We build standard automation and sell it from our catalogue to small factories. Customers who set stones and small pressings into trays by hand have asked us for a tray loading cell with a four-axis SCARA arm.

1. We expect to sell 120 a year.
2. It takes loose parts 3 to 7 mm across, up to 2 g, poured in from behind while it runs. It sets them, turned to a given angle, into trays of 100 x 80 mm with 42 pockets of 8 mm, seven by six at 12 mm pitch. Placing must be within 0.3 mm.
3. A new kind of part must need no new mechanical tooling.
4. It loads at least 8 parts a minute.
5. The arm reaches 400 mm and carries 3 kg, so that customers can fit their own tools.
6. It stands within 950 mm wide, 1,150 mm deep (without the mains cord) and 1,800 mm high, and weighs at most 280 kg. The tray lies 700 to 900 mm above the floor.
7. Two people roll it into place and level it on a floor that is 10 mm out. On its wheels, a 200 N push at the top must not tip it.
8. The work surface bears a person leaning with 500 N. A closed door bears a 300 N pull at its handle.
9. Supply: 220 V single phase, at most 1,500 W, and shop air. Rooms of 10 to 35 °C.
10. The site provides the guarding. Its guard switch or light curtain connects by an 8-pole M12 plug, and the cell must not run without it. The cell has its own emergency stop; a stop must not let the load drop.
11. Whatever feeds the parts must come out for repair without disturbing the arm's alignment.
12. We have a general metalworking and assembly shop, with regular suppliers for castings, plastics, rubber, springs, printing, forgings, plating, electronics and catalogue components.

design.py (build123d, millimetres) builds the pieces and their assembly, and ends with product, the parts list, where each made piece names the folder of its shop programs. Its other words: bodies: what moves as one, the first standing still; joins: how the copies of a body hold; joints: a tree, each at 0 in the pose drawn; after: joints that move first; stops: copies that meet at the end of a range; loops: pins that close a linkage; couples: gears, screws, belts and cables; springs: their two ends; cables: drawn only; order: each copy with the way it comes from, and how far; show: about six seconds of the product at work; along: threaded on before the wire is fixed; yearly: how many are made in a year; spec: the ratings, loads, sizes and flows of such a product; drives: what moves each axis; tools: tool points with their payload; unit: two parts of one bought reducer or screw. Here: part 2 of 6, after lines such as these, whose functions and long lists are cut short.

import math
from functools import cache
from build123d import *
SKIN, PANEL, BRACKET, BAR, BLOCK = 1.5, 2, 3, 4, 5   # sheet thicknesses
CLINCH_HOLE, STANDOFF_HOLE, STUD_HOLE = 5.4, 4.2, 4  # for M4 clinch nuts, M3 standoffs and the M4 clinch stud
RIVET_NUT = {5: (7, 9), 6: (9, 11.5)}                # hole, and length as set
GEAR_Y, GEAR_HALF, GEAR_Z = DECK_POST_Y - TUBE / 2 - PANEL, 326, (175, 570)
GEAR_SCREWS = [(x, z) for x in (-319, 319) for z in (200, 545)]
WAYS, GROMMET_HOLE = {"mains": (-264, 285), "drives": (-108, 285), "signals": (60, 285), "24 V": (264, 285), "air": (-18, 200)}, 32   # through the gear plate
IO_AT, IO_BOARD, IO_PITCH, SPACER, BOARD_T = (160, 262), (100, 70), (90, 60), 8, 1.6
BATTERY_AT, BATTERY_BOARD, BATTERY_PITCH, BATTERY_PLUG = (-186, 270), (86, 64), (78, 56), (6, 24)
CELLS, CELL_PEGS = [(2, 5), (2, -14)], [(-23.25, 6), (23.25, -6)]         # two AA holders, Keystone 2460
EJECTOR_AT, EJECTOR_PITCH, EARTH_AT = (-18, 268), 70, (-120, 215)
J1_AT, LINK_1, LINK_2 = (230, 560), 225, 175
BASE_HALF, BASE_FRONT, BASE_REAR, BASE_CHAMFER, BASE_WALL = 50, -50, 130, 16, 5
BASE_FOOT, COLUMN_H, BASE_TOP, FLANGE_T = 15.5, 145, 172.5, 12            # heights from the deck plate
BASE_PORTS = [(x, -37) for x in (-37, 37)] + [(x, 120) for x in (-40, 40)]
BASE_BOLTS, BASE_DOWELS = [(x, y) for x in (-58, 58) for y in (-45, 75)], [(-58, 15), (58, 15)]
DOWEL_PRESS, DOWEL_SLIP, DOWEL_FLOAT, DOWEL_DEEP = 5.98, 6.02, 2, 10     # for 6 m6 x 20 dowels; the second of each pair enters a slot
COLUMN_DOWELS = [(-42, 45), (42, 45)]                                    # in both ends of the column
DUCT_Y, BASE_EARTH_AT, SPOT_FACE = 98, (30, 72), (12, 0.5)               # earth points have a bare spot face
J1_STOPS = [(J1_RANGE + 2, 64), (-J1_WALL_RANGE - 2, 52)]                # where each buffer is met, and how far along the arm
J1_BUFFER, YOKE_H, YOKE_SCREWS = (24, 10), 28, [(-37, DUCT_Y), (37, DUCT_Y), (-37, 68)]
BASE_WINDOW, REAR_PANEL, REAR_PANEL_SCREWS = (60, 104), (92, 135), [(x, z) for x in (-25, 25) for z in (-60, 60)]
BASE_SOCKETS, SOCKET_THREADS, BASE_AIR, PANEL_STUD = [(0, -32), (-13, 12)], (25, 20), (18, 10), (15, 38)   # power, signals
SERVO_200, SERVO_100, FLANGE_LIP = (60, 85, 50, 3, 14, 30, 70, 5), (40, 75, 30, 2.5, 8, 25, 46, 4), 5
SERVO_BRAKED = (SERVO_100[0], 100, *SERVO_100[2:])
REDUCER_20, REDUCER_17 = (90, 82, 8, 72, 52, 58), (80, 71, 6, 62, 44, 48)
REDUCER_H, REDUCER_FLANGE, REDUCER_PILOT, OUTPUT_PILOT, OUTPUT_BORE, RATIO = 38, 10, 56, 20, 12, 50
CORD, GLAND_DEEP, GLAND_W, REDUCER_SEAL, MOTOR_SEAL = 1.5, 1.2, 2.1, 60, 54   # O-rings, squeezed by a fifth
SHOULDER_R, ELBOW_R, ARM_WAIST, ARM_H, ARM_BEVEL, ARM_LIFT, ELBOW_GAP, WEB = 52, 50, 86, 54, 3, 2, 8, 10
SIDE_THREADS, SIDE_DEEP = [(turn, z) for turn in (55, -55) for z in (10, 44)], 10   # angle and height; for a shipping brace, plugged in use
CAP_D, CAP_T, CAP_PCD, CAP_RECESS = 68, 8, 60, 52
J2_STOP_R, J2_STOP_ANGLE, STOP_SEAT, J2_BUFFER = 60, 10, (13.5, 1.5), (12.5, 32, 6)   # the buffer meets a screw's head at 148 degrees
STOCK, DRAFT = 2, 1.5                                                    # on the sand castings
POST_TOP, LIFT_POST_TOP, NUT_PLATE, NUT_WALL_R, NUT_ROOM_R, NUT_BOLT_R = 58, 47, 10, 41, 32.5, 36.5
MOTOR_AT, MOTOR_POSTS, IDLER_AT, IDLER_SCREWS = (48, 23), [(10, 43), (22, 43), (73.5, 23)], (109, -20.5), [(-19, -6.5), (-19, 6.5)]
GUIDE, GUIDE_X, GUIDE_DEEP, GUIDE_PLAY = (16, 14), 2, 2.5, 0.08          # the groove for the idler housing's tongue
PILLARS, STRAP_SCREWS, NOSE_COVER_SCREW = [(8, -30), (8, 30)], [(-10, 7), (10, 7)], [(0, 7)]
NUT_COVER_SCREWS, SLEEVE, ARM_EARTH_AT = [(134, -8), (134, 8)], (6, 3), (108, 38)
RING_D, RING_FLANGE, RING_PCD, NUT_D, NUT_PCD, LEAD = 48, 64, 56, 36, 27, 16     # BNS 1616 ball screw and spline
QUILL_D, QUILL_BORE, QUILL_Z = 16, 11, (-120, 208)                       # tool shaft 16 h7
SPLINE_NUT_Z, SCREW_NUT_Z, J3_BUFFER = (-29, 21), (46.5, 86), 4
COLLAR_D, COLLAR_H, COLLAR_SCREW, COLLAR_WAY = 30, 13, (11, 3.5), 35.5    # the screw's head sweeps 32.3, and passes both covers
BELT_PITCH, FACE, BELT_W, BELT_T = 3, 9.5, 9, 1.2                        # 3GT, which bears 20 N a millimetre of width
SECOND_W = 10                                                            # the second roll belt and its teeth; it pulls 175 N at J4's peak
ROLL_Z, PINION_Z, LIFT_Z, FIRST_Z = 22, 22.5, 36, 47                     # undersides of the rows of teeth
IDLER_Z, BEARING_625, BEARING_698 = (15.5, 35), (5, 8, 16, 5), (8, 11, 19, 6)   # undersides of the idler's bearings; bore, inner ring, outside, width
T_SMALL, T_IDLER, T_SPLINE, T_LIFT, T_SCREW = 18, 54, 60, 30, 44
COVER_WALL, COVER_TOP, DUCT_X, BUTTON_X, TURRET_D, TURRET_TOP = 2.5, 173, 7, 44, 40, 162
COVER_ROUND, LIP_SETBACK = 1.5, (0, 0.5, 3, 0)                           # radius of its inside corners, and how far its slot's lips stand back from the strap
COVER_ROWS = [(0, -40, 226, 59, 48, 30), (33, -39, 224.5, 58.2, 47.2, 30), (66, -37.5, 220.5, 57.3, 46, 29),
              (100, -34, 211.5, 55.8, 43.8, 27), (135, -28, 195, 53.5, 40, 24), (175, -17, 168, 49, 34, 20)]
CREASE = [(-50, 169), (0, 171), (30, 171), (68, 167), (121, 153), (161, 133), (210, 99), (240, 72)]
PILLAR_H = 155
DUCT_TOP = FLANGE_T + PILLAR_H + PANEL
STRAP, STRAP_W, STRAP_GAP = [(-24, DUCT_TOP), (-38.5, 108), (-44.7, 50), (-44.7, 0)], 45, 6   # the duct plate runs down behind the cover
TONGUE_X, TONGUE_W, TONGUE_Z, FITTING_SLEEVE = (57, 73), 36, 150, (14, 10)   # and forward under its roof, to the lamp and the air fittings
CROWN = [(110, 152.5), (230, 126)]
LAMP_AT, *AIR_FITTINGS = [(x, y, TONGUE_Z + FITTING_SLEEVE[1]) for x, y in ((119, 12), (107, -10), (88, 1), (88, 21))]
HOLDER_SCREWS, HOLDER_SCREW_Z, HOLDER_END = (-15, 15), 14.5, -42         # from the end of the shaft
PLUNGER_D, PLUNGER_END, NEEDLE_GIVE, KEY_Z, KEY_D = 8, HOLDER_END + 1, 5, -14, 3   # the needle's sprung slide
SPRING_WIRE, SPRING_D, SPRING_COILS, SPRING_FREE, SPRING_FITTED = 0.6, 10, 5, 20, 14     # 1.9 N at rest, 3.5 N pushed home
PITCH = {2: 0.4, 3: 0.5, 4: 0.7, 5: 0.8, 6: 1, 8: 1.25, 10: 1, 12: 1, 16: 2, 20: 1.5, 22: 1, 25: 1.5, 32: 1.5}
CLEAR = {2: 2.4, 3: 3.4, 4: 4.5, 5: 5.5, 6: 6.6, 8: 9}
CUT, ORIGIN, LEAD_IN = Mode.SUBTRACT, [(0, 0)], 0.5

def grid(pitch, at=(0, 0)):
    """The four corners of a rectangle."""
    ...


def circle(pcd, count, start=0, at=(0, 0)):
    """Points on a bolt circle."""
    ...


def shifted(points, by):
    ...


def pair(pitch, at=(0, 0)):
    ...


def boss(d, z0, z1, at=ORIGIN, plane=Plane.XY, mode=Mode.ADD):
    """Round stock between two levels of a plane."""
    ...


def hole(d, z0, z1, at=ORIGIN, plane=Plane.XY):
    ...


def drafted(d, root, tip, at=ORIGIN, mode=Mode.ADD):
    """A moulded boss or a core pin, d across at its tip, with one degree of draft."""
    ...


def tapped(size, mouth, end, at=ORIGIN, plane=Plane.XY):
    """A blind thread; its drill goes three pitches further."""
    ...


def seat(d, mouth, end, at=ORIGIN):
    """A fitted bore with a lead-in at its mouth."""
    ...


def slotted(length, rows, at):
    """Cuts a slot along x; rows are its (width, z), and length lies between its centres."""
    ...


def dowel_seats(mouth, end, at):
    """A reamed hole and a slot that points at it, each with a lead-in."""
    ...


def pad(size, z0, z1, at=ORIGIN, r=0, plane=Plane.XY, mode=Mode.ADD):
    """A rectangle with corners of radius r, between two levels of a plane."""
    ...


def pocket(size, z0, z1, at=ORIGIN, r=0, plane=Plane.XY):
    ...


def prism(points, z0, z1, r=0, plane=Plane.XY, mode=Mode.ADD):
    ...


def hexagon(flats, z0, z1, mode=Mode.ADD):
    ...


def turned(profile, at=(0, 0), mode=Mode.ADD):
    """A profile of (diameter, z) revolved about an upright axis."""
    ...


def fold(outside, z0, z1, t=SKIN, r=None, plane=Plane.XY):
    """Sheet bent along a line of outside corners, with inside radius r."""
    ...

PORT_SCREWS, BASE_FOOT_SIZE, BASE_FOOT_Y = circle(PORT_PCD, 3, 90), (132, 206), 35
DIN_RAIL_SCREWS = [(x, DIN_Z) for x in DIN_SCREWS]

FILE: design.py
GEAR_NUTS = DIN_RAIL_SCREWS + pair(EJECTOR_PITCH, EJECTOR_AT) + [EARTH_AT]
BOARD_SCREWS = grid(IO_PITCH, IO_AT) + grid(BATTERY_PITCH, BATTERY_AT)


@cache
def make_gear_plate():
    with BuildPart() as plate:
        pad((2 * GEAR_HALF, GEAR_Z[1] - GEAR_Z[0]), 0, PANEL, [(0, sum(GEAR_Z) / 2)], r=4)
        hole(GROMMET_HOLE, 0, PANEL, WAYS.values())
        hole(CLEAR[5], 0, PANEL, GEAR_SCREWS)
        hole(CLINCH_HOLE, 0, PANEL, GEAR_NUTS)
        hole(STANDOFF_HOLE, 0, PANEL, BOARD_SCREWS)
    return plate.part


def bare_board(size, pitch, pegs=()):
    with BuildPart() as board:
        pad(size, 0, BOARD_T)
        hole(3.2, 0, BOARD_T, grid(pitch))
        if pegs:
            hole(2.6, 0, BOARD_T, pegs)
    return board.part


@cache
def make_output_board():
    """Drives the vacuum and blow valves, the hopper and the light bar"""
    return bare_board(IO_BOARD, IO_PITCH)


@cache
def make_battery_board():
    """Keeps the four encoders' turn counters alive; behind the front door, its two cells are changed one after the other"""
    return bare_board(BATTERY_BOARD, BATTERY_PITCH, [peg for cell in CELLS for peg in shifted(CELL_PEGS, cell)])


# ---------------------------------------------------------------- arm: base
BASE_OUTLINE = [(-BASE_HALF, BASE_REAR), (-BASE_HALF, BASE_FRONT + BASE_CHAMFER), (BASE_CHAMFER - BASE_HALF, BASE_FRONT),
                (BASE_HALF - BASE_CHAMFER, BASE_FRONT), (BASE_HALF, BASE_FRONT + BASE_CHAMFER), (BASE_HALF, BASE_REAR)]
J1_RING, J2_RING = circle(REDUCER_20[1], REDUCER_20[2], 22.5), circle(REDUCER_17[1], REDUCER_17[2], 30)
J1_MOTOR_SCREWS, SMALL_MOTOR_SCREWS = circle(SERVO_200[6], 4, 45), circle(SERVO_100[6], 2, 45)
J1_OUTPUT, J2_OUTPUT, CAP_SCREWS = circle(40, 8, 22.5), circle(34, 6), circle(CAP_PCD, 3, 60)
MOTOR_GLAND = (MOTOR_SEAL + CORD - GLAND_W, MOTOR_SEAL + CORD + GLAND_W)


@cache
def make_base_foot():
    with BuildPart() as foot:
        pad(BASE_FOOT_SIZE, 0, BASE_FOOT, [(0, BASE_FOOT_Y)], r=5)
        pocket((60, BASE_FOOT_SIZE[1]), 0, 5, [(0, BASE_FOOT_Y)])
        pocket((50, 130), 0, BASE_FOOT, [(0, 40)], r=12)
        hole(CLEAR[8], 0, BASE_FOOT, BASE_BOLTS)
        dowel_seats(0, BASE_FOOT, BASE_DOWELS)
        dowel_seats(BASE_FOOT, 0, COLUMN_DOWELS)
        hole(CLEAR[5], 0, BASE_FOOT, BASE_PORTS)
        hole(10, 0, 5.5, BASE_PORTS)
    return foot.part


@cache
def column_section():
    """The extrusion, with four screw ports at the core size of M5 and two ribs for the dowels."""
    with BuildSketch() as room:
        Polygon(*BASE_OUTLINE, align=None)
        offset(amount=-BASE_WALL, kind=Kind.INTERSECTION)
        for port in BASE_PORTS:
            with Locations(port):
                Circle(10.5 if port[1] < 0 else 8.5, mode=CUT)
        with Locations(*COLUMN_DOWELS):
            Circle(7, mode=CUT)
        fillet(room.vertices(), 2)
    with BuildSketch() as section:
        Polygon(*BASE_OUTLINE, align=None)
        fillet(section.vertices(), 2)
        add(room.sketch, mode=CUT)
        with Locations(*BASE_PORTS):
            Circle((5 - PITCH[5]) / 2, mode=CUT)
    return section.sketch


@cache
def make_base_column():
    with BuildPart() as column:
        extrude(column_section(), COLUMN_H, dir=(0, 0, 1))
        hole(5, 0, 14, BASE_PORTS)
        hole(5, COLUMN_H - 14, COLUMN_H, BASE_PORTS)
        for end, inward in ((0, 1), (COLUMN_H, -1)):
            hole(5.8, end, end + inward * (DOWEL_DEEP + 3), COLUMN_DOWELS)
            seat(DOWEL_PRESS, end, end + inward * (DOWEL_DEEP + 1), COLUMN_DOWELS)
        pocket(BASE_WINDOW, -BASE_REAR, BASE_WALL - BASE_REAR, [(0, COLUMN_H / 2)], 6, Plane.XZ)
        hole(4, -BASE_REAR, BASE_WALL - BASE_REAR, shifted(REAR_PANEL_SCREWS, (0, COLUMN_H / 2)), Plane.XZ)
    return column.part


@cache
def make_base_top():
    """The motor's pilot, the reducer's and the dowels' seats are cut in one setting; an O-ring on the motor's flange keeps the grease in."""
    with BuildPart() as top:
        prism(BASE_OUTLINE, -FLANGE_T, 0, r=2)
        seat(SERVO_200[2], -FLANGE_T, 0)
        seat(REDUCER_PILOT, 0, -4.5)
        turned([(d, z - FLANGE_T) for d, z in zip((*MOTOR_GLAND, *MOTOR_GLAND[::-1]), (0, 0, GLAND_DEEP, GLAND_DEEP))], mode=CUT)
        tapped(4, -FLANGE_T, 8 - FLANGE_T, [BASE_EARTH_AT])
        hole(SPOT_FACE[0], -FLANGE_T, SPOT_FACE[1] - FLANGE_T, [BASE_EARTH_AT])
        hole(5, -FLANGE_T, 0, J1_MOTOR_SCREWS)
        hole(4, -FLANGE_T, 0, J1_RING)
        hole(8, -FLANGE_T, 0, YOKE_SCREWS)
        hole(32, -FLANGE_T, 0, [(0, DUCT_Y)])
        hole(CLEAR[5], -FLANGE_T, 0, BASE_PORTS)
        hole(9.5, -5.5, 0, BASE_PORTS)
        dowel_seats(-FLANGE_T, 0, COLUMN_DOWELS)
    return top.part


YOKE_FACE, YOKE_SEAT, YOKE_HORN, YOKE_BACK = ARM_WAIST / 2 + J1_BUFFER[1], 19, -72, DUCT_Y + 16


@cache
def make_stop_yoke():
    """Stands round the conduit's gland; each face carries a buffer that the inner arm's flank meets squarely. Its horn stops the arm short of the back wall"""
    free, wall = (math.radians(angle) for angle, _ in J1_STOPS)
    face = lambda stop, x: (x, (math.copysign(YOKE_FACE, stop) - x * math.cos(stop)) / math.sin(stop))
    with BuildPart() as yoke:
        prism([(-BASE_HALF, YOKE_BACK), (YOKE_HORN, 60), face(wall, YOKE_HORN), face(wall, -20), face(free, -10), face(free, BASE_HALF), (BASE_HALF, YOKE_BACK)], 0, YOKE_H, r=3)
        hole(2 * SHOULDER_R + 10, 0, YOKE_H)
        pocket((52, 80), 0, YOKE_H, [(0, DUCT_Y + 14)], r=25)
        hole(CLEAR[8], 0, YOKE_H, YOKE_SCREWS)
        hole(14.5, YOKE_SEAT, YOKE_H, YOKE_SCREWS)
    return yoke.part


@cache
def make_socket_panel():
    with BuildPart() as panel:
        pad(REAR_PANEL, 0, PANEL, r=4)
        hole(CLEAR[4], 0, PANEL, REAR_PANEL_SCREWS)
        for d, at in zip((*SOCKET_THREADS, 10), (*BASE_SOCKETS, BASE_AIR)):
            hole(d + 0.5, 0, PANEL, [at])
        hole(STUD_HOLE, 0, PANEL, [PANEL_STUD])
    return panel.part


# ---------------------------------------------------------------- arm: inner arm
ELBOW = [(LINK_1, 0)]
J1_SEAT, J2_SEAT = REDUCER_H - ARM_LIFT, ARM_H + ELBOW_GAP - REDUCER_H    # where the reducers' outputs bear
CAST_FLOOR = (ARM_H / 2 - 0.5, ARM_H / 2 + 0.5)                           # the cast rooms end short of the parting
SIDE_PLANES = [Plane((LINK_1, 0, z), Vector(0, 1).rotate(Axis.Z, turn), Vector(1, 0).rotate(Axis.Z, turn)) for turn, z in SIDE_THREADS]
J2_PEG = [(LINK_1 - J2_STOP_R, 0)]


@cache
def inner_arm_cores():
    """Two lightening pockets with a rib between; each core's print stands below the arm"""
    with BuildPart() as cores:
        with BuildSketch(Plane.XY.offset(-STOCK)) as plan:
            with Locations((80, 0), (133, 0)):
                RectangleRounded(48, ARM_WAIST - 18, 10)
        extrude(plan.sketch, ARM_H + STOCK - 6, dir=(0, 0, 1), taper=2)
        fillet(cores.edges().group_by(Axis.Z)[-1], 3)
        extrude(plan.sketch, 20, dir=(0, 0, -1), taper=5)
    return cores.part


@cache
def inner_arm_pattern():
    """Parted at half its height, with stock on both faces and in the reducers' rooms."""
    with BuildPart() as casting:
        with BuildSketch(Plane.XY.offset(ARM_H / 2)) as plan:
            Circle(SHOULDER_R)
            with Locations(*ELBOW):
                Circle(ELBOW_R)
            Rectangle(LINK_1, ARM_WAIST, align=(Align.MIN, Align.CENTER))
            fillet(plan.vertices().filter_by(lambda v: abs(v.Y) > 1), 80)
        extrude(amount=ARM_H / 2 + STOCK, taper=DRAFT, both=True)
        chamfer(casting.edges().group_by(Axis.Z)[0] + casting.edges().group_by(Axis.Z)[-1], ARM_BEVEL + STOCK)
        for x, body, face in ((0, REDUCER_20[3], -STOCK), (LINK_1, REDUCER_17[3], ARM_H + STOCK)):
            turned([(0, face), (body, face), (body - 3, CAST_FLOOR[x > 0]), (0, CAST_FLOOR[x > 0])], (x, 0), CUT)
        fillet([e for e in casting.edges().filter_by(GeomType.CIRCLE) if round(e.arc_center.Z, 2) in CAST_FLOOR], 3)
    return casting.part


@cache
def make_inner_arm():
    with BuildPart() as arm:
        add(inner_arm_pattern())
        add(inner_arm_cores(), mode=CUT)
        pad((400, 120), 0, ARM_H, [(LINK_1 / 2, 0)], mode=Mode.INTERSECT)
        hole(REDUCER_20[0] + 3, 0, 14)                                    # both reducers are sunk into the arm
        hole(REDUCER_20[3] + 4, 0, J1_SEAT)
        hole(CAP_RECESS, J1_SEAT + WEB, ARM_H)
        hole(REDUCER_17[0] + 3, ARM_H - 8, ARM_H, ELBOW)
        hole(REDUCER_17[3] + 4, J2_SEAT, ARM_H, ELBOW)
        hole(CAP_RECESS, 0, J2_SEAT - WEB, ELBOW)
        seat(OUTPUT_PILOT, J1_SEAT, ARM_H)
        seat(OUTPUT_PILOT, J2_SEAT, 0, ELBOW)
        for plane in SIDE_PLANES:
            hole(8, ELBOW_R, ELBOW_R - SIDE_DEEP, plane=plane)
            hole(8 - PITCH[8], ELBOW_R, CAP_RECESS / 2 - 1, plane=plane)
        hole(CLEAR[5], 0, ARM_H, J1_OUTPUT + shifted(J2_OUTPUT, ELBOW[0]))
        tapped(3, ARM_H, ARM_H - 8, CAP_SCREWS)
        tapped(3, 0, 8, shifted(CAP_SCREWS, ELBOW[0]))
        tapped(8, ARM_H, ARM_H - 20, J2_PEG)
        hole(STOP_SEAT[0], ARM_H - STOP_SEAT[1], ARM_H, J2_PEG)
    return arm.part


JOINT_CAP = [(0, 0), (CAP_D, 0), (CAP_D, CAP_T - 2), (CAP_D - 4, CAP_T), (0, CAP_T)]


@cache
def make_joint_cap():
    with BuildPart() as cap:
        turned(JOINT_CAP)
        hole(CLEAR[3], 0, CAP_T, CAP_SCREWS)
        hole(6, CAP_T - 3.5, CAP_T, CAP_SCREWS)
    return cap.part


# ---------------------------------------------------------------- arm: outer arm and its drives
NOSE = [(LINK_2, 0)]
RING_SCREWS, NUT_SCREWS = circle(RING_PCD, 6), circle(NUT_PCD, 6)
NUT_PLATE_SCREWS = [circle(2 * NUT_BOLT_R, 1, turn)[0] for turn in (-90, -30, 30, 90)]
J2_STOPS = [circle(2 * J2_STOP_R, 1, turn)[0] for turn in (-J2_STOP_ANGLE, J2_STOP_ANGLE)]
ROLL_POSTS = [(x, -y) for x, y in MOTOR_POSTS]


def cover_plan(row, inset=0):
    """One row of the cover as a face."""
    z, rear, nose, wide, narrow, r = row
    with BuildSketch(Plane.XY.offset(z)) as plan:
        Polygon((rear + inset, inset - wide), (nose - inset, inset - narrow), (nose - inset, narrow - inset), (rear + inset, wide - inset), align=None)
        fillet(plan.vertices().group_by(Axis.X)[0], r - inset)
        fillet(plan.vertices().group_by(Axis.X)[-1], narrow - inset - 1)
    return plan.sketch


def post_plan(grow):
    """What stands on the outer arm: motor posts and the wall round the nuts."""
    with BuildSketch(Plane.XY.offset(FLANGE_T + STOCK)) as plan:
        with Locations(*NOSE):
            Circle(NUT_WALL_R + 1.2)
            Circle(NUT_ROOM_R - 3.5, mode=CUT)
        with Locations((LINK_2 - 60, 0)):
            Rectangle(102, 100, mode=CUT)
        fillet(plan.vertices().filter_by(lambda v: v.X < LINK_2), 3)
        for side in (1, -1):
            with Locations(((MOTOR_POSTS[0][0] + MOTOR_POSTS[1][0]) / 2, side * MOTOR_POSTS[0][1])):
                SlotCenterToCenter(MOTOR_POSTS[1][0] - MOTOR_POSTS[0][0], 13)
            with Locations((MOTOR_POSTS[2][0], side * MOTOR_POSTS[2][1])):
                Circle(6.5)
        if grow:
            offset(amount=grow)
    return plan.sketch


PLATE_INSET, ROOT_R = COVER_WALL + 0.8, 2.5                               # the plate's milled edge locates the cover
PLATE_ENDS = (COVER_ROWS[0][1] + PLATE_INSET, COVER_ROWS[0][2] - PLATE_INSET)


def corner_plane(side):
    """At the centre of one of the cover's rear corners; it looks out along the screw there."""
    _, rear, nose, wide, narrow, r = COVER_ROWS[0]
    lean, out = math.atan((wide - narrow) / (nose - rear)), Vector(-1, 0).rotate(Axis.Z, -side * 20)
    return Plane((rear + r, side * (wide - r * math.tan(lean) - r / math.cos(lean)), NOSE_COVER_SCREW[0][1]), out.rotate(Axis.Z, 90), out)


CORNER_PLANES, COVER_CORNER = [corner_plane(side) for side in (1, -1)], COVER_ROWS[0][5]


@cache
def outer_arm_casting():
    """Parted at its underside."""
    with BuildPart() as casting:
        extrude(cover_plan((-STOCK, *COVER_ROWS[0][1:]), PLATE_INSET - STOCK - 1), FLANGE_T + 2 * STOCK, dir=(0, 0, 1), taper=DRAFT)
        for post in post_plan(0).faces():
            extrude(post, (LIFT_POST_TOP if post.center().Y > MOTOR_AT[1] / 2 else POST_TOP) - FLANGE_T, dir=(0, 0, 1), taper=DRAFT)
        deck = casting.faces().filter_by(Axis.Z).sort_by(Axis.Z)[1]
        fillet([edge for wire in deck.inner_wires() for edge in wire.edges()], ROOT_R)
    return casting.part


@cache
def make_outer_arm():
    with BuildPart() as facing:                                           # the plate is faced all round what stands on it
        pad((300, 140), FLANGE_T, FLANGE_T + STOCK + ROOT_R, [(90, 0)])
        for post in post_plan(1).faces():
            extrude(post, STOCK + ROOT_R, dir=(0, 0, 1), both=True, mode=CUT)
    with BuildPart() as arm:
        add(outer_arm_casting())
        extrude(cover_plan(COVER_ROWS[0], PLATE_INSET), POST_TOP, dir=(0, 0, 1), mode=Mode.INTERSECT)
        add(facing.part, mode=CUT)
        pocket((100, 50), LIFT_POST_TOP, POST_TOP, [(MOTOR_AT[0], 25)])   # the longer motor with the brake stands lower
        hole(2 * NUT_ROOM_R, FLANGE_T - 6, POST_TOP, NOSE)
        seat(RING_D, FLANGE_T - 6, 0, NOSE)
        seat(SERVO_100[2], FLANGE_T, 0)
        seat(REDUCER_PILOT, 0, 4.5)
        hole(4, 0, FLANGE_T, SMALL_MOTOR_SCREWS + J2_RING + shifted(RING_SCREWS, NOSE[0]) + shifted(IDLER_SCREWS, IDLER_AT) + [ARM_EARTH_AT])
        hole(SPOT_FACE[0], FLANGE_T - SPOT_FACE[1], FLANGE_T, [ARM_EARTH_AT])
        hole(8, 0, FLANGE_T, J2_STOPS)
        hole(STOP_SEAT[0], 0, STOP_SEAT[1], J2_STOPS)
        hole(3, 0, FLANGE_T, NUT_COVER_SCREWS)
        slotted(GUIDE[0], [(GUIDE[1], FLANGE_T - GUIDE_DEEP), (GUIDE[1], FLANGE_T)], (IDLER_AT[0] + GUIDE_X, IDLER_AT[1]))
        tapped(4, FLANGE_T, FLANGE_T - 7, PILLARS)
        tapped(4, POST_TOP, POST_TOP - 12, ROLL_POSTS + shifted(NUT_PLATE_SCREWS, NOSE[0]))
        tapped(4, LIFT_POST_TOP, LIFT_POST_TOP - 12, MOTOR_POSTS)
        tapped(4, PLATE_ENDS[0], PLATE_ENDS[0] + 9, STRAP_SCREWS, Plane.YZ)
        tapped(4, PLATE_ENDS[1], PLATE_ENDS[1] - 9, NOSE_COVER_SCREW, Plane.YZ)
        for plane in CORNER_PLANES:
            tapped(4, COVER_CORNER, COVER_CORNER - PLATE_INSET - 9, plane=plane)
    return arm.part


NUT_PLATE_BLANK = [(RING_D, -2), (2 * NUT_ROOM_R - 1.04, -2), (2 * NUT_ROOM_R - 0.04, -1.5), (2 * NUT_ROOM_R - 0.04, 0), (2 * NUT_WALL_R, 0),
                   (2 * NUT_WALL_R, NUT_PLATE - LEAD_IN), (2 * (NUT_WALL_R - LEAD_IN), NUT_PLATE), (RING_D + 2 * LEAD_IN, NUT_PLATE), (RING_D, NUT_PLATE - LEAD_IN)]


@cache
def make_nut_plate():
    """Carries the ball screw nut's bearing; its spigot centres it over the spline nut."""
    with BuildPart() as plate:
        turned(NUT_PLATE_BLANK)
        hole(4, -2, NUT_PLATE, RING_SCREWS)
        hole(CLEAR[4], 0, NUT_PLATE, NUT_PLATE_SCREWS)
    return plate.part


@cache
def make_motor_plate():
    """Slides in its slots to tension the belt, and its screws lie clear of the motor's plugs; turned over, it serves the other side."""
    slots = shifted(MOTOR_POSTS, (-MOTOR_AT[0], -MOTOR_AT[1]))
    with BuildPart() as plate:
        prism([(-21, -21), (21, -21), (33, -8), (33, 8), (21, 24), (-10, 24), (-21, 26.5), (-46, 26.5), (-46, 13.5), (-33, 13.5), (-21, -2)], 0, BAR, r=3)
        hole(SERVO_100[2] + 0.5, 0, BAR)
        hole(4, 0, BAR, circle(SERVO_100[6], 4, 45))
        with BuildSketch():
            with Locations(*slots):
                SlotCenterToCenter(3, CLEAR[4])
        extrude(amount=BAR, mode=CUT)
    return plate.part


def tip_d(count):
    """Outside diameter of a 3GT pulley."""
    return round(count * BELT_PITCH / math.pi - 0.76, 2)


GROOVE_DEEP, GROOVE_R, FLANK_R, FLANK_OFF, TIP_R = 1.17, 0.85, 1.52, 0.61, 0.25   # the 3GT groove: 1.8 wide below its rounded tips


def groove_centres(count):
    """Centres of the root's, the flank's and the tip's arc, on the +y side of a groove that opens toward +x."""
    root = Vector(tip_d(count) / 2 - GROOVE_DEEP + GROOVE_R, 0)
    flank = root + (math.sqrt((FLANK_R - GROOVE_R) ** 2 - FLANK_OFF ** 2), -FLANK_OFF)
    r = tip_d(count) / 2 - TIP_R
    turn = math.acos((r * r + flank.length ** 2 - (FLANK_R + TIP_R) ** 2) / (2 * r * flank.length))
    return root, flank, flank.normalized().rotate(Axis.Z, math.degrees(turn)) * r


def teeth(count, face=FACE):
    """Cuts the teeth into a rim that stands on z = 0."""
    root, flank, tip = groove_centres(count)
    low, high, land = flank + (root - flank).normalized() * FLANK_R, flank + (tip - flank).normalized() * FLANK_R, tip + tip.normalized() * TIP_R
    with BuildLine() as groove:
        RadiusArc(low, high, FLANK_R)
        RadiusArc(high, land, -TIP_R)
        mirror(about=Plane.XZ)
        ThreePointArc(low, root - (GROOVE_R, 0), (low.X, -low.Y))
        RadiusArc(land, Vector(land.X, -land.Y).rotate(Axis.Z, 360 / count), -tip_d(count) / 2)
    with BuildSketch() as waste:
        Circle(tip_d(count) / 2 + 3)
        make_face([edge.rotate(Axis.Z, 360 * k / count) for k in range(count) for edge in groove.edges()], mode=CUT)
    extrude(waste.sketch, face, dir=(0, 0, 1), mode=CUT)


SET_SCREW_PLANES = [Plane.YZ, Plane((0, 0, 0), (-1, 0, 0), (0, 1, 0))]    # toward +x and +y


def set_screw_holes(z, hub):
    for plane in SET_SCREW_PLANES:
        hole(4, 0, hub / 2, [(0, z)], plane)


def flats(shaft, z0, z1, mode=CUT):
    """Two flats at right angles, toward +x and +y."""
    pad((2, shaft), z0, z1, [(shaft / 2 - FLAT + 1, 0)], mode=mode)
    pad((shaft, 2), z0, z1, [(0, shaft / 2 - FLAT + 1)], mode=mode)


FLAT = 0.5
BORE, HUB, HUB_H = SERVO_100[4], 20, 9.5
TOE, JOURNAL, STUB = BEARING_625[0] + 0.004, BORE + 0.006, BORE - 0.01    # the idler shaft: k5 in its bearings, 8 g6 in its pulley
TOE_Z, JOURNAL_Z = [(z - PINION_Z, z - PINION_Z + size[3]) for z, size in zip(IDLER_Z, (BEARING_625, BEARING_698))]
STUB_Z, IDLER_LENGTH = JOURNAL_Z[1] + 0.5, FIRST_Z + FACE + 1 + HUB_H - PINION_Z
NUT_SEAT, RIM = NUT_D + 0.03, 41                                          # the rim centres a pulley on its nut
PROFILES = {                                                              # (diameter, z) of the turned blanks
    "spline pulley": [(18, -1), (NUT_SEAT, -1), (NUT_SEAT, -3.5), (NUT_SEAT + 1, -4), (RIM, -4), (RIM, -1), (tip_d(T_SPLINE) + 3, -1),
                      (tip_d(T_SPLINE) + 3, SECOND_W), (36, SECOND_W), (36, SECOND_W - 4), (18, SECOND_W - 4)],
    "screw pulley": [(18, 4), (34, 4), (34, 0), (tip_d(T_SCREW) + 3, 0), (tip_d(T_SCREW) + 3, FACE + 1),
                     (RIM, FACE + 1), (RIM, FACE + 4), (NUT_SEAT + 1, FACE + 4), (NUT_SEAT, FACE + 3.5), (NUT_SEAT, FACE + 1), (18, FACE + 1)],
    "lift pulley": [(BORE, -1 - HUB_H), (HUB, -1 - HUB_H), (HUB, -1), (tip_d(T_LIFT) + 3, -1), (tip_d(T_LIFT) + 3, FACE), (BORE, FACE)],
    "roll pulley": [(BORE, -HUB_H), (HUB, -HUB_H), (HUB, FACE), (BORE, FACE)],
    "idler pulley": [(BORE, -1), (10.5, -1), (10.5, 0), (tip_d(T_IDLER) + 2 * BELT_T, 0), (tip_d(T_IDLER) + 2 * BELT_T, FACE + 1),
                     (HUB, FACE + 1), (HUB, FACE + 1 + HUB_H), (BORE, FACE + 1 + HUB_H)],
    "idler shaft": [(0, TOE_Z[0]), (TOE - 1, TOE_Z[0]), (TOE, TOE_Z[0] + LEAD_IN), (TOE, TOE_Z[1]), (7.5, TOE_Z[1]), (7.5, 0),
                    (18.5, 0), (18.5, SECOND_W + 1), (10.5, SECOND_W + 1), (10.5, JOURNAL_Z[0]),
                    (JOURNAL, JOURNAL_Z[0]), (JOURNAL, STUB_Z), (STUB, STUB_Z), (STUB, IDLER_LENGTH - LEAD_IN), (STUB - 1, IDLER_LENGTH), (0, IDLER_LENGTH)]}
LIFT_SET_Z, ROLL_SET_Z, IDLER_SET_Z = -1 - HUB_H / 2, -HUB_H / 2, FACE + 1 + HUB_H / 2


@cache
def make_spline_pulley():
    with BuildPart() as pulley:
        turned(PROFILES["spline pulley"])
        teeth(T_SPLINE, SECOND_W)
        hole(CLEAR[3], -1, SECOND_W, NUT_SCREWS)
    return pulley.part


@cache
def make_screw_pulley():
    with BuildPart() as pulley:
        turned(PROFILES["screw pulley"])
        teeth(T_SCREW)
        hole(CLEAR[3], 0, FACE + 1, NUT_SCREWS)
    return pulley.part


@cache
def make_lift_pulley():
    with BuildPart() as pulley:
        turned(PROFILES["lift pulley"])
        teeth(T_LIFT)
        set_screw_holes(LIFT_SET_Z, HUB)
    return pulley.part


@cache
def make_roll_pulley():
    with BuildPart() as pulley:
        turned(PROFILES["roll pulley"])
        teeth(T_SMALL)
        set_screw_holes(ROLL_SET_Z, HUB)
    return pulley.part


@cache
def make_idler_pulley():
    """The key reaches the housing's screws through its two holes."""
    with BuildPart() as pulley:
        turned(PROFILES["idler pulley"])
        teeth(T_IDLER)
        hole(CLEAR[4], 0, FACE + 1, [(-y, x) for x, y in IDLER_SCREWS])
        set_screw_holes(IDLER_SET_Z, HUB)
    return pulley.part


@cache
def make_idler_shaft():
    """The second stage's pinion is cut on it, between its bearings; two flats take the pulley's set screws."""
    with BuildPart() as shaft:
        turned(PROFILES["idler shaft"])
        teeth(T_SMALL, SECOND_W)
        flats(BORE, IDLER_LENGTH - HUB_H, IDLER_LENGTH)
    return shaft.part


IDLER_SEATS, IDLER_LEDGE = (BEARING_625[2] + 0.01, BEARING_698[2] + 0.02), 13   # both H7
IDLER_MOUTH, END_FLOAT = (IDLER_Z[0] + BEARING_625[3] - FLANGE_T, IDLER_Z[1] - FLANGE_T), 0.2
IDLER_TOP, IDLER_BACK, IDLER_SLACK = IDLER_MOUTH[1] + BEARING_698[3] + END_FLOAT, -10.5, 1
RELIEF, RELIEF_ANGLE = 11, 77                                             # the flat that runs along the lift belt, and the way that it looks


@cache
def make_idler_housing():
    """Its two lugs straddle the pinion. The shaft slips in with both bearings, through the belt's loop, and lifts out again by hand.
    Its tongue runs in the arm's groove, so it moves only along the arm to tension the second belt, and stays 2 mm from the lift belt."""
    with BuildPart() as housing:
        with BuildSketch():
            Circle(12)
            with Locations((-12.75, 0)):
                Rectangle(25.5, 24)
            with PolarLocations(RELIEF, 1, RELIEF_ANGLE):
                Rectangle(5, 30, align=(Align.MIN, Align.CENTER), mode=CUT)
        extrude(amount=IDLER_TOP)
        pad((GUIDE[0], GUIDE[1] - GUIDE_PLAY), LEAD_IN - GUIDE_DEEP, 0, [(GUIDE_X, 0)], r=2)
        pocket((30, 30), *IDLER_MOUTH, [(IDLER_BACK + 15, 0)])
        seat(IDLER_SEATS[1], IDLER_TOP, IDLER_MOUTH[1])
        seat(IDLER_SEATS[0], IDLER_MOUTH[0], IDLER_Z[0] - FLANGE_T)
        hole(IDLER_LEDGE, IDLER_Z[0] - FLANGE_T - 1, IDLER_MOUTH[0])
        hole(4 + 2 * IDLER_SLACK, 0, IDLER_TOP, IDLER_SCREWS)
    return housing.part

@cache
def make_idler_keeper():
    """Lies under the housing's two screws, and its fork keeps the upper bearing's outer ring in."""
    with BuildPart() as keeper:
        prism([(-25.5, -12.5), (-14, -12.5), (-3, -10.5), (-3, 10.5), (-14, 12.5), (-25.5, 12.5)], 0, PANEL, r=1)
        hole(BEARING_698[2] - 2 - 2 * IDLER_SLACK, 0, PANEL)
        hole(CLEAR[4], 0, PANEL, IDLER_SCREWS)
    return keeper.part


# ---------------------------------------------------------------- arm: covers and tool
@cache
def cover_body(inset):
    with BuildPart() as body:
        loft([cover_plan((row[0] - bool(inset) * (row[0] == 0), *row[1:]), inset).face() for row in COVER_ROWS])
    return body.part


def above_crease(drop):
    with BuildSketch(Plane.XZ.offset(-70)) as section:
        with BuildLine():
            line = Spline(*[(x, z - drop) for x, z in CREASE])
            Polyline(line @ 1, (CREASE[-1][0], 200), (CREASE[0][0], 200), line @ 0)
        make_face()
    extrude(section.sketch, 140, dir=(0, -1, 0), mode=CUT)


def crown(inset, drop, r):
    """The rise over the nose, which stands a little inside the crease; r rounds its rim."""
    with BuildPart() as rise:
        add(cover_body(inset))
        prism([(CROWN[0][0], 80), (CROWN[1][0], 80), *[(x, z - drop) for x, z in CROWN[::-1]]], -70, 70, plane=Plane.XZ, mode=Mode.INTERSECT)
        fillet(rise.faces().sort_by(Axis.Z)[-1].edges().sort_by(Axis.X)[1:], r)
    return rise.part


DUCT_PAD, DUCT_PAD_X, PILLAR_TOP, ROOF = (84, 84), 26, FLANGE_T + PILLAR_H, 3
FITTINGS = [LAMP_AT, *AIR_FITTINGS]                                       # each stands on a sleeve, with a nut under the duct plate's tongue
COVER_ENDS = COVER_ROWS[0][1:3]


def strap_way(z):
    """Width of the cover's rear slot, with its draft."""
    return STRAP_W + 1 + 2 * (COVER_TOP - z) * math.tan(math.radians(0.6))


def slot_lips():
    """They stiffen the slot's edges and stand out to the strap; they lean 3 degrees or more, for the mould's halves shut on each other between them"""
    rows = []
    for (x, z), gap in zip(STRAP, LIP_SETBACK):
        with BuildSketch(Plane.XY.offset(min(z, PILLAR_TOP))) as row:
            with Locations((x + PANEL + gap, 0)):
                Rectangle(12, strap_way(z) + 2 * COVER_WALL, align=(Align.MIN, Align.CENTER))
        rows.append(row.sketch.face())
    loft(rows, ruled=True)


def duct_pad(inset):
    with BuildSketch(Plane.XY.offset(COVER_TOP - 7 - inset)) as plan:
        with Locations((DUCT_PAD_X, 0)):
            RectangleRounded(DUCT_PAD[0] - 2 * inset, DUCT_PAD[1] - 2 * inset, 14 - inset)
    extrude(plan.sketch, 7, dir=(0, 0, 1), taper=2)


@cache
def cover_outside():
    """The cover as one solid: all that the mould's cavity forms. Turret, pad and lamp boss are rounded into the roof."""
    with BuildPart() as outside:
        add(cover_body(0))
        above_crease(0)
        fillet(outside.faces().sort_by(Axis.Z)[-1].edges(), 5)
        add(crown(1.8, 0, COVER_ROUND + COVER_WALL))
        turned([(0, 120), (TURRET_D + 1.5, 120), (TURRET_D, TURRET_TOP - 0.5), (TURRET_D - 1, TURRET_TOP), (0, TURRET_TOP)], NOSE[0])
        fillet(outside.edges(Select.NEW), COVER_ROUND)
        duct_pad(0)
        fillet(outside.edges(Select.NEW), COVER_ROUND)
        drafted(29, LAMP_AT[2] - 15, LAMP_AT[2], [LAMP_AT[:2]])
        fillet(outside.edges(Select.NEW), COVER_ROUND)
        slot_lips()
    return outside.part


@cache
def arm_cover_moulding():
    with BuildPart() as room:
        add(cover_body(COVER_WALL))
        above_crease(ROOF)
        fillet(room.faces().sort_by(Axis.Z)[-1].edges(), 2.5)
        add(crown(COVER_WALL + 1.8, ROOF, COVER_ROUND))
        duct_pad(ROOF)
        fillet(room.faces().sort_by(Axis.Z)[-1].edges(), COVER_ROUND)
    with BuildPart() as cover:
        add(cover_outside())
        add(room.part, mode=CUT)
        slotted(60, [(strap_way(z), z) for z in (-1, COVER_TOP + 1)], (DUCT_X - 30, 0))
        drafted(9, COVER_TOP - 8, COVER_TOP, PILLARS, CUT)
        drafted(COLLAR_WAY, 120, TURRET_TOP, NOSE, CUT)
        drafted(19, COVER_TOP - 8, COVER_TOP, [(BUTTON_X, 0)], CUT)
        drafted(24, TONGUE_Z - 10, LAMP_AT[2], [LAMP_AT[:2]], CUT)
        drafted(FITTING_SLEEVE[0] + 2, TONGUE_Z - 10, PILLAR_TOP, [at[:2] for at in AIR_FITTINGS], CUT)
    return cover.part


@cache
def make_arm_cover():
    """It carries no lead. With the straight arm swung out to the right of the hood, the white tube pulled and three screws out, it lifts off past the conduit."""
    with BuildPart() as cover:
        add(arm_cover_moulding())
        for plane in CORNER_PLANES:
            hole(CLEAR[4], COVER_CORNER + 1, COVER_CORNER - PLATE_INSET, plane=plane)
        hole(CLEAR[4], COVER_ENDS[1] + 1, PLATE_ENDS[1], NOSE_COVER_SCREW, Plane.YZ)
    return cover.part


@cache
def make_duct_plate():
    """It stays on the arm with all that is wired or piped, and leads the conduit's pull into two pillars and, by its strap, into the outer arm's rear edge."""
    half = [(-12, 17), (2, 37), (16, 37), (52, 16)]
    with BuildPart() as plate:
        prism([(x, -y) for x, y in half] + half[::-1], PILLAR_TOP, DUCT_TOP, r=5)
        fold([(0, DUCT_TOP), *STRAP], -STRAP_W / 2, STRAP_W / 2, PANEL, plane=Plane.XZ)
        fold([(30, DUCT_TOP), *zip(TONGUE_X, (DUCT_TOP, TONGUE_Z)), (83, TONGUE_Z)], -TONGUE_W / 2, TONGUE_W / 2, PANEL, plane=Plane.XZ)
        pad((37, 38), TONGUE_Z - PANEL, TONGUE_Z, [(97.5, 11)], r=3)   # a straight driver passes it to all screws that tension a belt
        boss(20, TONGUE_Z - PANEL, TONGUE_Z, [at[:2] for at in FITTINGS[:2]])
        hole(32.5, PILLAR_TOP, DUCT_TOP, [(DUCT_X, 0)])
        hole(12.3, PILLAR_TOP, DUCT_TOP, [(BUTTON_X, 0)])
        hole(CLEAR[4], PILLAR_TOP, DUCT_TOP, PILLARS)
        hole(10.3, TONGUE_Z - PANEL, TONGUE_Z, [at[:2] for at in FITTINGS])
        hole(CLEAR[4], STRAP[-1][0], STRAP[-1][0] + PANEL, STRAP_SCREWS, Plane.YZ)
    return plate.part


@cache
def make_nut_cover():
    tail = NUT_COVER_SCREWS[0][0] - LINK_2
    with BuildPart() as cover:
        with BuildSketch() as plan:
            Polygon((tail - 19, -15), (34, -42), (34, 42), (tail - 19, 15), align=None)
            fillet(plan.vertices().group_by(Axis.X)[0], 15)
            fillet(plan.vertices().group_by(Axis.X)[-1], 30)
        extrude(amount=-6, taper=20)
        turned([(0, -40), (40, -40), (42, -39), (42, -25), (46, -24), (48, -20), (60, -6), (0, -6)])
        turned([(0, -40), (COLLAR_WAY, -40), (COLLAR_WAY, -35), (NUT_D + 2, -35), (NUT_D + 2, -12), (RING_D + 0.6, -12), (RING_D + 0.6, 0), (0, 0)], mode=CUT)
        hole(5, -1.5, 0, RING_SCREWS)
        hole(SLEEVE[0] + 0.2, -6, 0, shifted(NUT_COVER_SCREWS, (-LINK_2, 0)))
        hole(SLEEVE[0] + 2.5, -7, -SLEEVE[1], shifted(NUT_COVER_SCREWS, (-LINK_2, 0)))
    return cover.part


HOLDER = [(0, HOLDER_END), (19, HOLDER_END), (20, HOLDER_END + 0.5), (20, 7), (44, 7), (46, 8), (46, 21), (44, 22), (22, 22), (22, 28), (QUILL_D + 1, 28), (QUILL_D, 27.5), (QUILL_D, 0), (0, 0)]
SLIT, SLIT_Z, HOLDER_SEAT, KEY_HOLE = 1.5, 3, 8, KEY_D - 0.02
HOLDER_BORES = [(PLUNGER_D, 0), (12, PLUNGER_END + SPRING_FITTED), (17, PLUNGER_END + NEEDLE_GIVE)]


@cache
def make_nozzle_holder():
    """A split clamp for the 16 h7 shaft; the plunger slides in its reamed bore, and the Luer adapter rises into its end."""
    screws = [(x, HOLDER_SCREW_Z) for x in HOLDER_SCREWS]
    with BuildPart() as holder:
        turned(HOLDER)
        for d, top in HOLDER_BORES:
            hole(d, HOLDER_END, top)
        hole(KEY_HOLE, 0, 10, [(0, KEY_Z)], Plane.XZ)
        pocket((50, SLIT), SLIT_Z, 30)
        hole(4, -25, 0, screws, Plane.XZ)
        hole(CLEAR[4], 0, 25, screws, Plane.XZ)
        hole(8, HOLDER_SEAT, 25, screws, Plane.XZ)
    return holder.part


PLUNGER_FIT, PLUNGER_BORE, PLUNGER_THREAD, KEYWAY_FLOOR = PLUNGER_D - 0.03, 3, 7, 2.8
PLUNGER = [(0, PLUNGER_END), (PLUNGER_FIT - 0.6, PLUNGER_END), (PLUNGER_FIT, PLUNGER_END + 0.3), (PLUNGER_FIT, -0.3), (PLUNGER_FIT - 0.6, 0), (0, 0)]


@cache
def make_needle_plunger():
    """The vacuum runs down its middle, and a pin in its keyway turns it with the shaft"""
    with BuildPart() as plunger:
        turned(PLUNGER)
        hole(PLUNGER_BORE, PLUNGER_END, 0)
        tapped(5, 0, -PLUNGER_THREAD)
        tapped(5, PLUNGER_END, PLUNGER_END + PLUNGER_THREAD)
        with BuildSketch(Plane.XZ.offset(KEYWAY_FLOOR)):
            with Locations((0, KEY_Z - NEEDLE_GIVE / 2)):
                SlotCenterToCenter(NEEDLE_GIVE + 1, KEY_D + 0.03, rotation=90)
        extrude(amount=PLUNGER_D / 2, mode=CUT)
    return plunger.part


@cache
def make_needle_spring():
    with BuildPart() as spring:
        boss(SPRING_D, 0, SPRING_FITTED)
        hole(SPRING_D - 2 * SPRING_WIRE, 0, SPRING_FITTED)
    return spring.part


# ---------------------------------------------------------------- bought parts: fasteners
CAP_HEAD = {3: (5.5, 2.5), 4: (7, 3), 5: (8.5, 4), 6: (10, 5), 8: (13, 6)}       # head, key
BUTTON_HEAD = {3: (5.7, 1.65, 2), 4: (7.6, 2.2, 2.5), 5: (9.5, 2.75, 3), 6: (10.5, 3.3, 4)}      # head, height, key


@cache
def screw(standard, d, length):
    shank = [(0, -length), (0.78 * d, -length), (d, 0.11 * d - length)]
    with BuildPart() as part:
        if standard == "ISO4762":
            head, key = CAP_HEAD[d]
            turned(shank + [(d, 0), (head, 0), (head, 0.9 * d), (0.9 * head, d), (0, d)])
            hexagon(key, 0.45 * d, d, CUT)
        elif standard == "ISO7380":
            head, high, key = BUTTON_HEAD[d]
            turned(shank + [(d, 0), (head, 0), (head, 0.15 * high), (0.9 * head, 0.4 * high), (0.5 * head, high), (0, high)])
            hexagon(key, 0.4 * high, high, CUT)
        elif standard == "ISO10642":
            turned(shank + [(d, -0.62 * d), (2.24 * d, 0), (0, 0)])
            hexagon(BUTTON_HEAD[d][2], -0.44 * d, 0, CUT)
        else:
            turned(shank + [(d, 0), (0, 0)])
            hexagon(d / 2, -0.4 * length, 0, CUT)
    return part.part


@cache
def nut(d, flats, high):
    with BuildPart() as part:
        hexagon(flats, 0, high)
        hole(d, 0, high)
    return part.part


@cache
def ring(bore, outside, z0, z1):
    """Washers, spacers, inserts, dowels and bearing rings."""
    with BuildPart() as part:
        turned([(bore, z0), (outside, z0), (outside, z1), (bore, z1)])
    return part.part


@cache
def o_ring(bore):
    with BuildPart() as part:
        Torus((bore + CORD) / 2, CORD / 2)
    return part.part


@cache
def make_clinch_nut():
    with BuildPart() as part:
        turned([(4, -0.9), (CLINCH_HOLE, -0.9), (CLINCH_HOLE, 0), (7.9, 0), (7.9, 2), (4, 2)])
    return part.part


def rivet_nut(size):
    """Flush with the tube's face; the bulge behind the wall is left off"""
    return ring(size, RIVET_NUT[size][0], -RIVET_NUT[size][1], 0)


STUD_FOOT, STUD_LENGTH, THUMB_LENGTH = 0.8, 10, 40


@cache
def make_earth_stud():
    """ISO 13918 PT weld stud."""
    with BuildPart() as part:
        turned([(0, 0), (5.5, 0), (5.5, STUD_FOOT), (4, STUD_FOOT), (4, STUD_LENGTH), (0, STUD_LENGTH)])
    return part.part


@cache
def make_earth_nut():
    with BuildPart() as part:
        boss(10, 0, 1)
        hexagon(7, 1, 4.6)
        hole(4, 0, 4.6)
    return part.part


@cache
def make_pivot_screw():
    """The shoulder bears on a hinge block or a flap cheek."""
    with BuildPart() as part:
        turned([(0, -10.5), (10, -10.5), (10, -6), (6, -6), (6, 0), (5, 0), (5, BLOCK - 0.5), (4, BLOCK), (0, BLOCK)])
        hexagon(3, -10.5, -8, CUT)
    return part.part


@cache
def make_thumb_screw():
    """DIN 464; its knurl is left off"""
    with BuildPart() as part:
        turned([(0, -THUMB_LENGTH), (3.2, -THUMB_LENGTH), (4, 0.4 - THUMB_LENGTH), (4, 0), (8, 0), (8, 6), (16, 6), (16, 9), (15, 9.5), (0, 9.5)])
    return part.part


@cache
def make_cover_sleeve():
    """It takes the screw's load, and its flange holds the plastic."""
    d, length = SLEEVE
    with BuildPart() as part:
        turned([(3.2, 0), (d, 0), (d, length), (d + 2, length), (d + 2, length + 1), (3.2, length + 1)])
    return part.part


@cache
def make_pillar():
    with BuildPart() as part:
        hexagon(8, 0, PILLAR_TOP - FLANGE_T)
        boss(4, -6, 0)
        hole(4, PILLAR_TOP - FLANGE_T - 10, PILLAR_TOP - FLANGE_T)
    return part.part


# ---------------------------------------------------------------- bought parts: drives
ENCODER_H, SOCKET_OUT, SOCKET_SIDE = 20, 6, 7


def screw_notches(size):
    """The corners are left free for the flange screws and their key."""
    side, length, *_, pcd, bolt = size
    notch = 2 * (side / 2 - pcd / 2 * math.sqrt(0.5) + CAP_HEAD[bolt][0] / 2 + 0.5)
    pocket((notch, notch), FLANGE_LIP, length, grid((side, side)), r=3)


@cache
def servo_case(size):
    side, length, pilot, pilot_h, shaft, _, pcd, bolt = size
    with BuildPart() as case:
        pad((side, side), 0, length - ENCODER_H, r=3)
        screw_notches(size)
        boss(pilot, -pilot_h, 0)
        pad((2 * SOCKET_OUT, 12), length - 36, length - 22, [(-side / 2 - SOCKET_OUT, SOCKET_SIDE)])
        hole(CLEAR[bolt], 0, FLANGE_LIP, circle(pcd, 4, 45))
        hole(shaft + 0.06, -pilot_h, length)
        hole(0.55 * side, 10, length - 28)
    return case.part


@cache
def servo_rotor(size):
    side, length, _, _, shaft, out, _, bolt = size
    with BuildPart() as rotor:
        turned([(0, -out), (shaft - 1, -out), (shaft, 0.5 - out), (shaft, 10.1), (0.55 * side - 1, 10.1), (0.55 * side - 1, length - 28.1),
                (shaft, length - 28.1), (shaft, length - ENCODER_H - 1), (0, length - ENCODER_H - 1)])
        flats(shaft, -out, -4)
        hole(bolt - 1, -out, 11 - out)
    return rotor.part


@cache
def servo_encoder(size):
    side, length = size[:2]
    with BuildPart() as encoder:
        if size == SERVO_BRAKED:                                          # a round cap behind the brake
            boss(side - 4, length - ENCODER_H, length)
            pad((6, 10), length - 18, length - 8, [(-side / 2 + 1, -SOCKET_SIDE)])
        else:
            pad((side, side), length - ENCODER_H, length, r=3)
            screw_notches(size)
        hole(0.75 * side, length - ENCODER_H, length - 4)
        pad((2 * SOCKET_OUT, 10), length - 18, length - 8, [(-side / 2 - SOCKET_OUT, -SOCKET_SIDE)])
    return encoder.part


@cache
def circular_spline(size):
    flange, pcd, count, body, gear, _ = size
    inner, outer = REDUCER_SEAL + CORD - GLAND_W, REDUCER_SEAL + CORD + GLAND_W
    with BuildPart() as part:
        turned([(gear, -4), (REDUCER_PILOT - 1, -4), (REDUCER_PILOT, -3.5), (REDUCER_PILOT, 0), (inner, 0), (inner, GLAND_DEEP), (outer, GLAND_DEEP), (outer, 0),
                (flange, 0), (flange, REDUCER_FLANGE), (body, REDUCER_FLANGE), (body, 16), (gear, 16)])
        hole(CLEAR[4], 0, REDUCER_FLANGE, J1_RING if size == REDUCER_20 else J2_RING)
    return part.part


@cache
def output_bearing(size):
    """The crossed-roller bearing's outer ring, with its lip seal."""
    body, hub = size[3], size[5]
    with BuildPart() as part:
        turned([(hub, 16), (body, 16), (body, 33), (body - 2, 34), (hub, 34), (hub, 31), (hub + 6, 28), (hub, 25)])
    return part.part


@cache
def flexspline(size):
    """The cup, with the bearing's inner ring as its output flange."""
    gear, hub = size[4] - 0.2, size[5] - 0.08
    with BuildPart() as part:
        turned([(gear - 1.2, 0), (gear, 0), (gear, 22), (hub, 22), (hub, 25), (hub + 6, 28), (hub, 31), (hub, REDUCER_H), (OUTPUT_PILOT, REDUCER_H),
                (OUTPUT_PILOT, REDUCER_H + 2.5), (OUTPUT_PILOT - 1, REDUCER_H + 3), (OUTPUT_BORE, REDUCER_H + 3), (OUTPUT_BORE, 21), (gear - 1.2, 21)])
        hole(5, REDUCER_H - 12, REDUCER_H, J1_OUTPUT if size == REDUCER_20 else J2_OUTPUT)
    return part.part


@cache
def wave_generator(size, motor):
    """Drawn from the motor's flange; two flats in its bore take the torque."""
    shaft, out, bolt = motor[4], motor[5], motor[7] - 1
    with BuildPart() as part:
        boss(shaft + 12, -out - 2, -8)
        boss(size[4] - 1.6, -FLANGE_T - 9, -FLANGE_T - 1)
        hole(shaft, -out, -8)
        flats(shaft, -out, -8, Mode.ADD)
        hole(CLEAR[bolt], -out - 2, -out)
    return part.part


@cache
def make_nut_ring():
    """The outer ring of a rotary nut's angular contact bearing; z = 0 under its flange."""
    with BuildPart() as part:
        turned([(NUT_D + 0.06, -16), (RING_D - 1, -16), (RING_D, -15.5), (RING_D, 0), (RING_FLANGE, 0), (RING_FLANGE, 6), (NUT_D + 0.06, 6),
                (NUT_D + 0.06, 0.05), (NUT_D + 6.06, 0.05), (NUT_D + 6.06, -10.05), (NUT_D + 0.06, -10.05)])
        hole(CLEAR[4], 0, 6, RING_SCREWS)
    return part.part


SPLINE_RING_Z, SCREW_RING_Z = FLANGE_T - 6, POST_TOP + NUT_PLATE
TRACKS = circle(QUILL_D, 2, 90)


def rotary_nut(z, ring_z):
    turned([(QUILL_D + 0.04, z[0]), (NUT_D, z[0]), (NUT_D, ring_z - 10), (NUT_D + 6, ring_z - 10), (NUT_D + 6, ring_z), (NUT_D, ring_z), (NUT_D, z[1]), (QUILL_D + 0.04, z[1])])


@cache
def make_spline_nut():
    with BuildPart() as part:
        rotary_nut(SPLINE_NUT_Z, SPLINE_RING_Z)
        boss(2.5, *SPLINE_NUT_Z, TRACKS)                                  # its two rows of balls
        hole(3, SPLINE_NUT_Z[1] - 8, SPLINE_NUT_Z[1], NUT_SCREWS)
    return part.part


@cache
def make_screw_nut():
    with BuildPart() as part:
        rotary_nut(SCREW_NUT_Z, SCREW_RING_Z)
        hole(3, SCREW_NUT_Z[0], SCREW_NUT_Z[0] + 8, NUT_SCREWS)
    return part.part


@cache
def make_quill():
    """With its two spline tracks; the helical track is left off"""
    low, top = QUILL_Z
    with BuildPart() as part:
        turned([(QUILL_BORE, low), (QUILL_D - 1, low), (QUILL_D, low + 0.5), (QUILL_D, top - 0.5), (QUILL_D - 1, top), (QUILL_BORE, top)])
        hole(2.56, low, top, TRACKS)
    return part.part


@cache
def bearing_outer(size):
    """The outer ring with its shields."""
    _, inner, outside, wide = size
    with BuildPart() as part:
        turned([(inner + 0.06, 0.2), (outside - 2, 0.2), (outside - 2, 0), (outside, 0), (outside, wide), (outside - 2, wide), (outside - 2, wide - 0.2), (inner + 0.06, wide - 0.2)])
    return part.part


def bearing_inner(size):
    return ring(size[0], size[1], 0, size[3])


@cache
def make_stop_collar():
    with BuildPart() as part:
        turned([(QUILL_D, 0), (COLLAR_D, 0), (COLLAR_D, COLLAR_H), (QUILL_D, COLLAR_H)])
        pocket((COLLAR_D / 2, SLIT), 0, COLLAR_H, [(COLLAR_D / 2, 0)])
        for d, y0, y1 in ((4, -12, 0), (CLEAR[4], 0, 12), (7.5, COLLAR_SCREW[1], 16)):
            hole(d, y0, y1, [(COLLAR_SCREW[0], COLLAR_H / 2)], Plane.XZ)
    return part.part


def belt(a, count_a, b, count_b, wide=BELT_W):
    """A toothed belt round two pulleys, drawn without its teeth."""
    span, turn = math.dist(a, b), math.atan2(b[1] - a[1], b[0] - a[0])
    lean = math.acos((tip_d(count_a) - tip_d(count_b)) / 2 / span)
    with BuildPart() as part:
        with BuildSketch():
            for grow, mode in ((BELT_T, Mode.ADD), (0, CUT)):
                on = lambda at, count, angle: circle(tip_d(count) + 2 * grow, 1, math.degrees(turn + angle), at)[0]
                with BuildLine():
                    ThreePointArc(on(a, count_a, lean), on(a, count_a, math.pi), on(a, count_a, -lean))
                    Line(on(a, count_a, -lean), on(b, count_b, -lean))
                    ThreePointArc(on(b, count_b, -lean), on(b, count_b, 0), on(b, count_b, lean))
                    Line(on(b, count_b, lean), on(a, count_a, lean))
                make_face(mode=mode)
        extrude(amount=wide, dir=(0, 0, 1))
    return part.part


# ---------------------------------------------------------------- bought parts: fittings
CONDUIT_D, GLAND_SEAT, GLAND_BORE = 34.5, 4, 26                           # corrugated polyamide, size 29, drawn smooth
FITTING_SHANK, BUTTON_SHANK = 18, 15


@cache
def make_duct_gland():
    with BuildPart() as part:
        turned([(GLAND_BORE, -11), (32, -11), (32, 0), (44, 0), (44, 8), (41, 9), (41, 12), (44, 13), (44, 22), (42, 24), (39, 24), (CONDUIT_D + 1, 14), (CONDUIT_D + 1, GLAND_SEAT), (GLAND_BORE, GLAND_SEAT)])
    return part.part
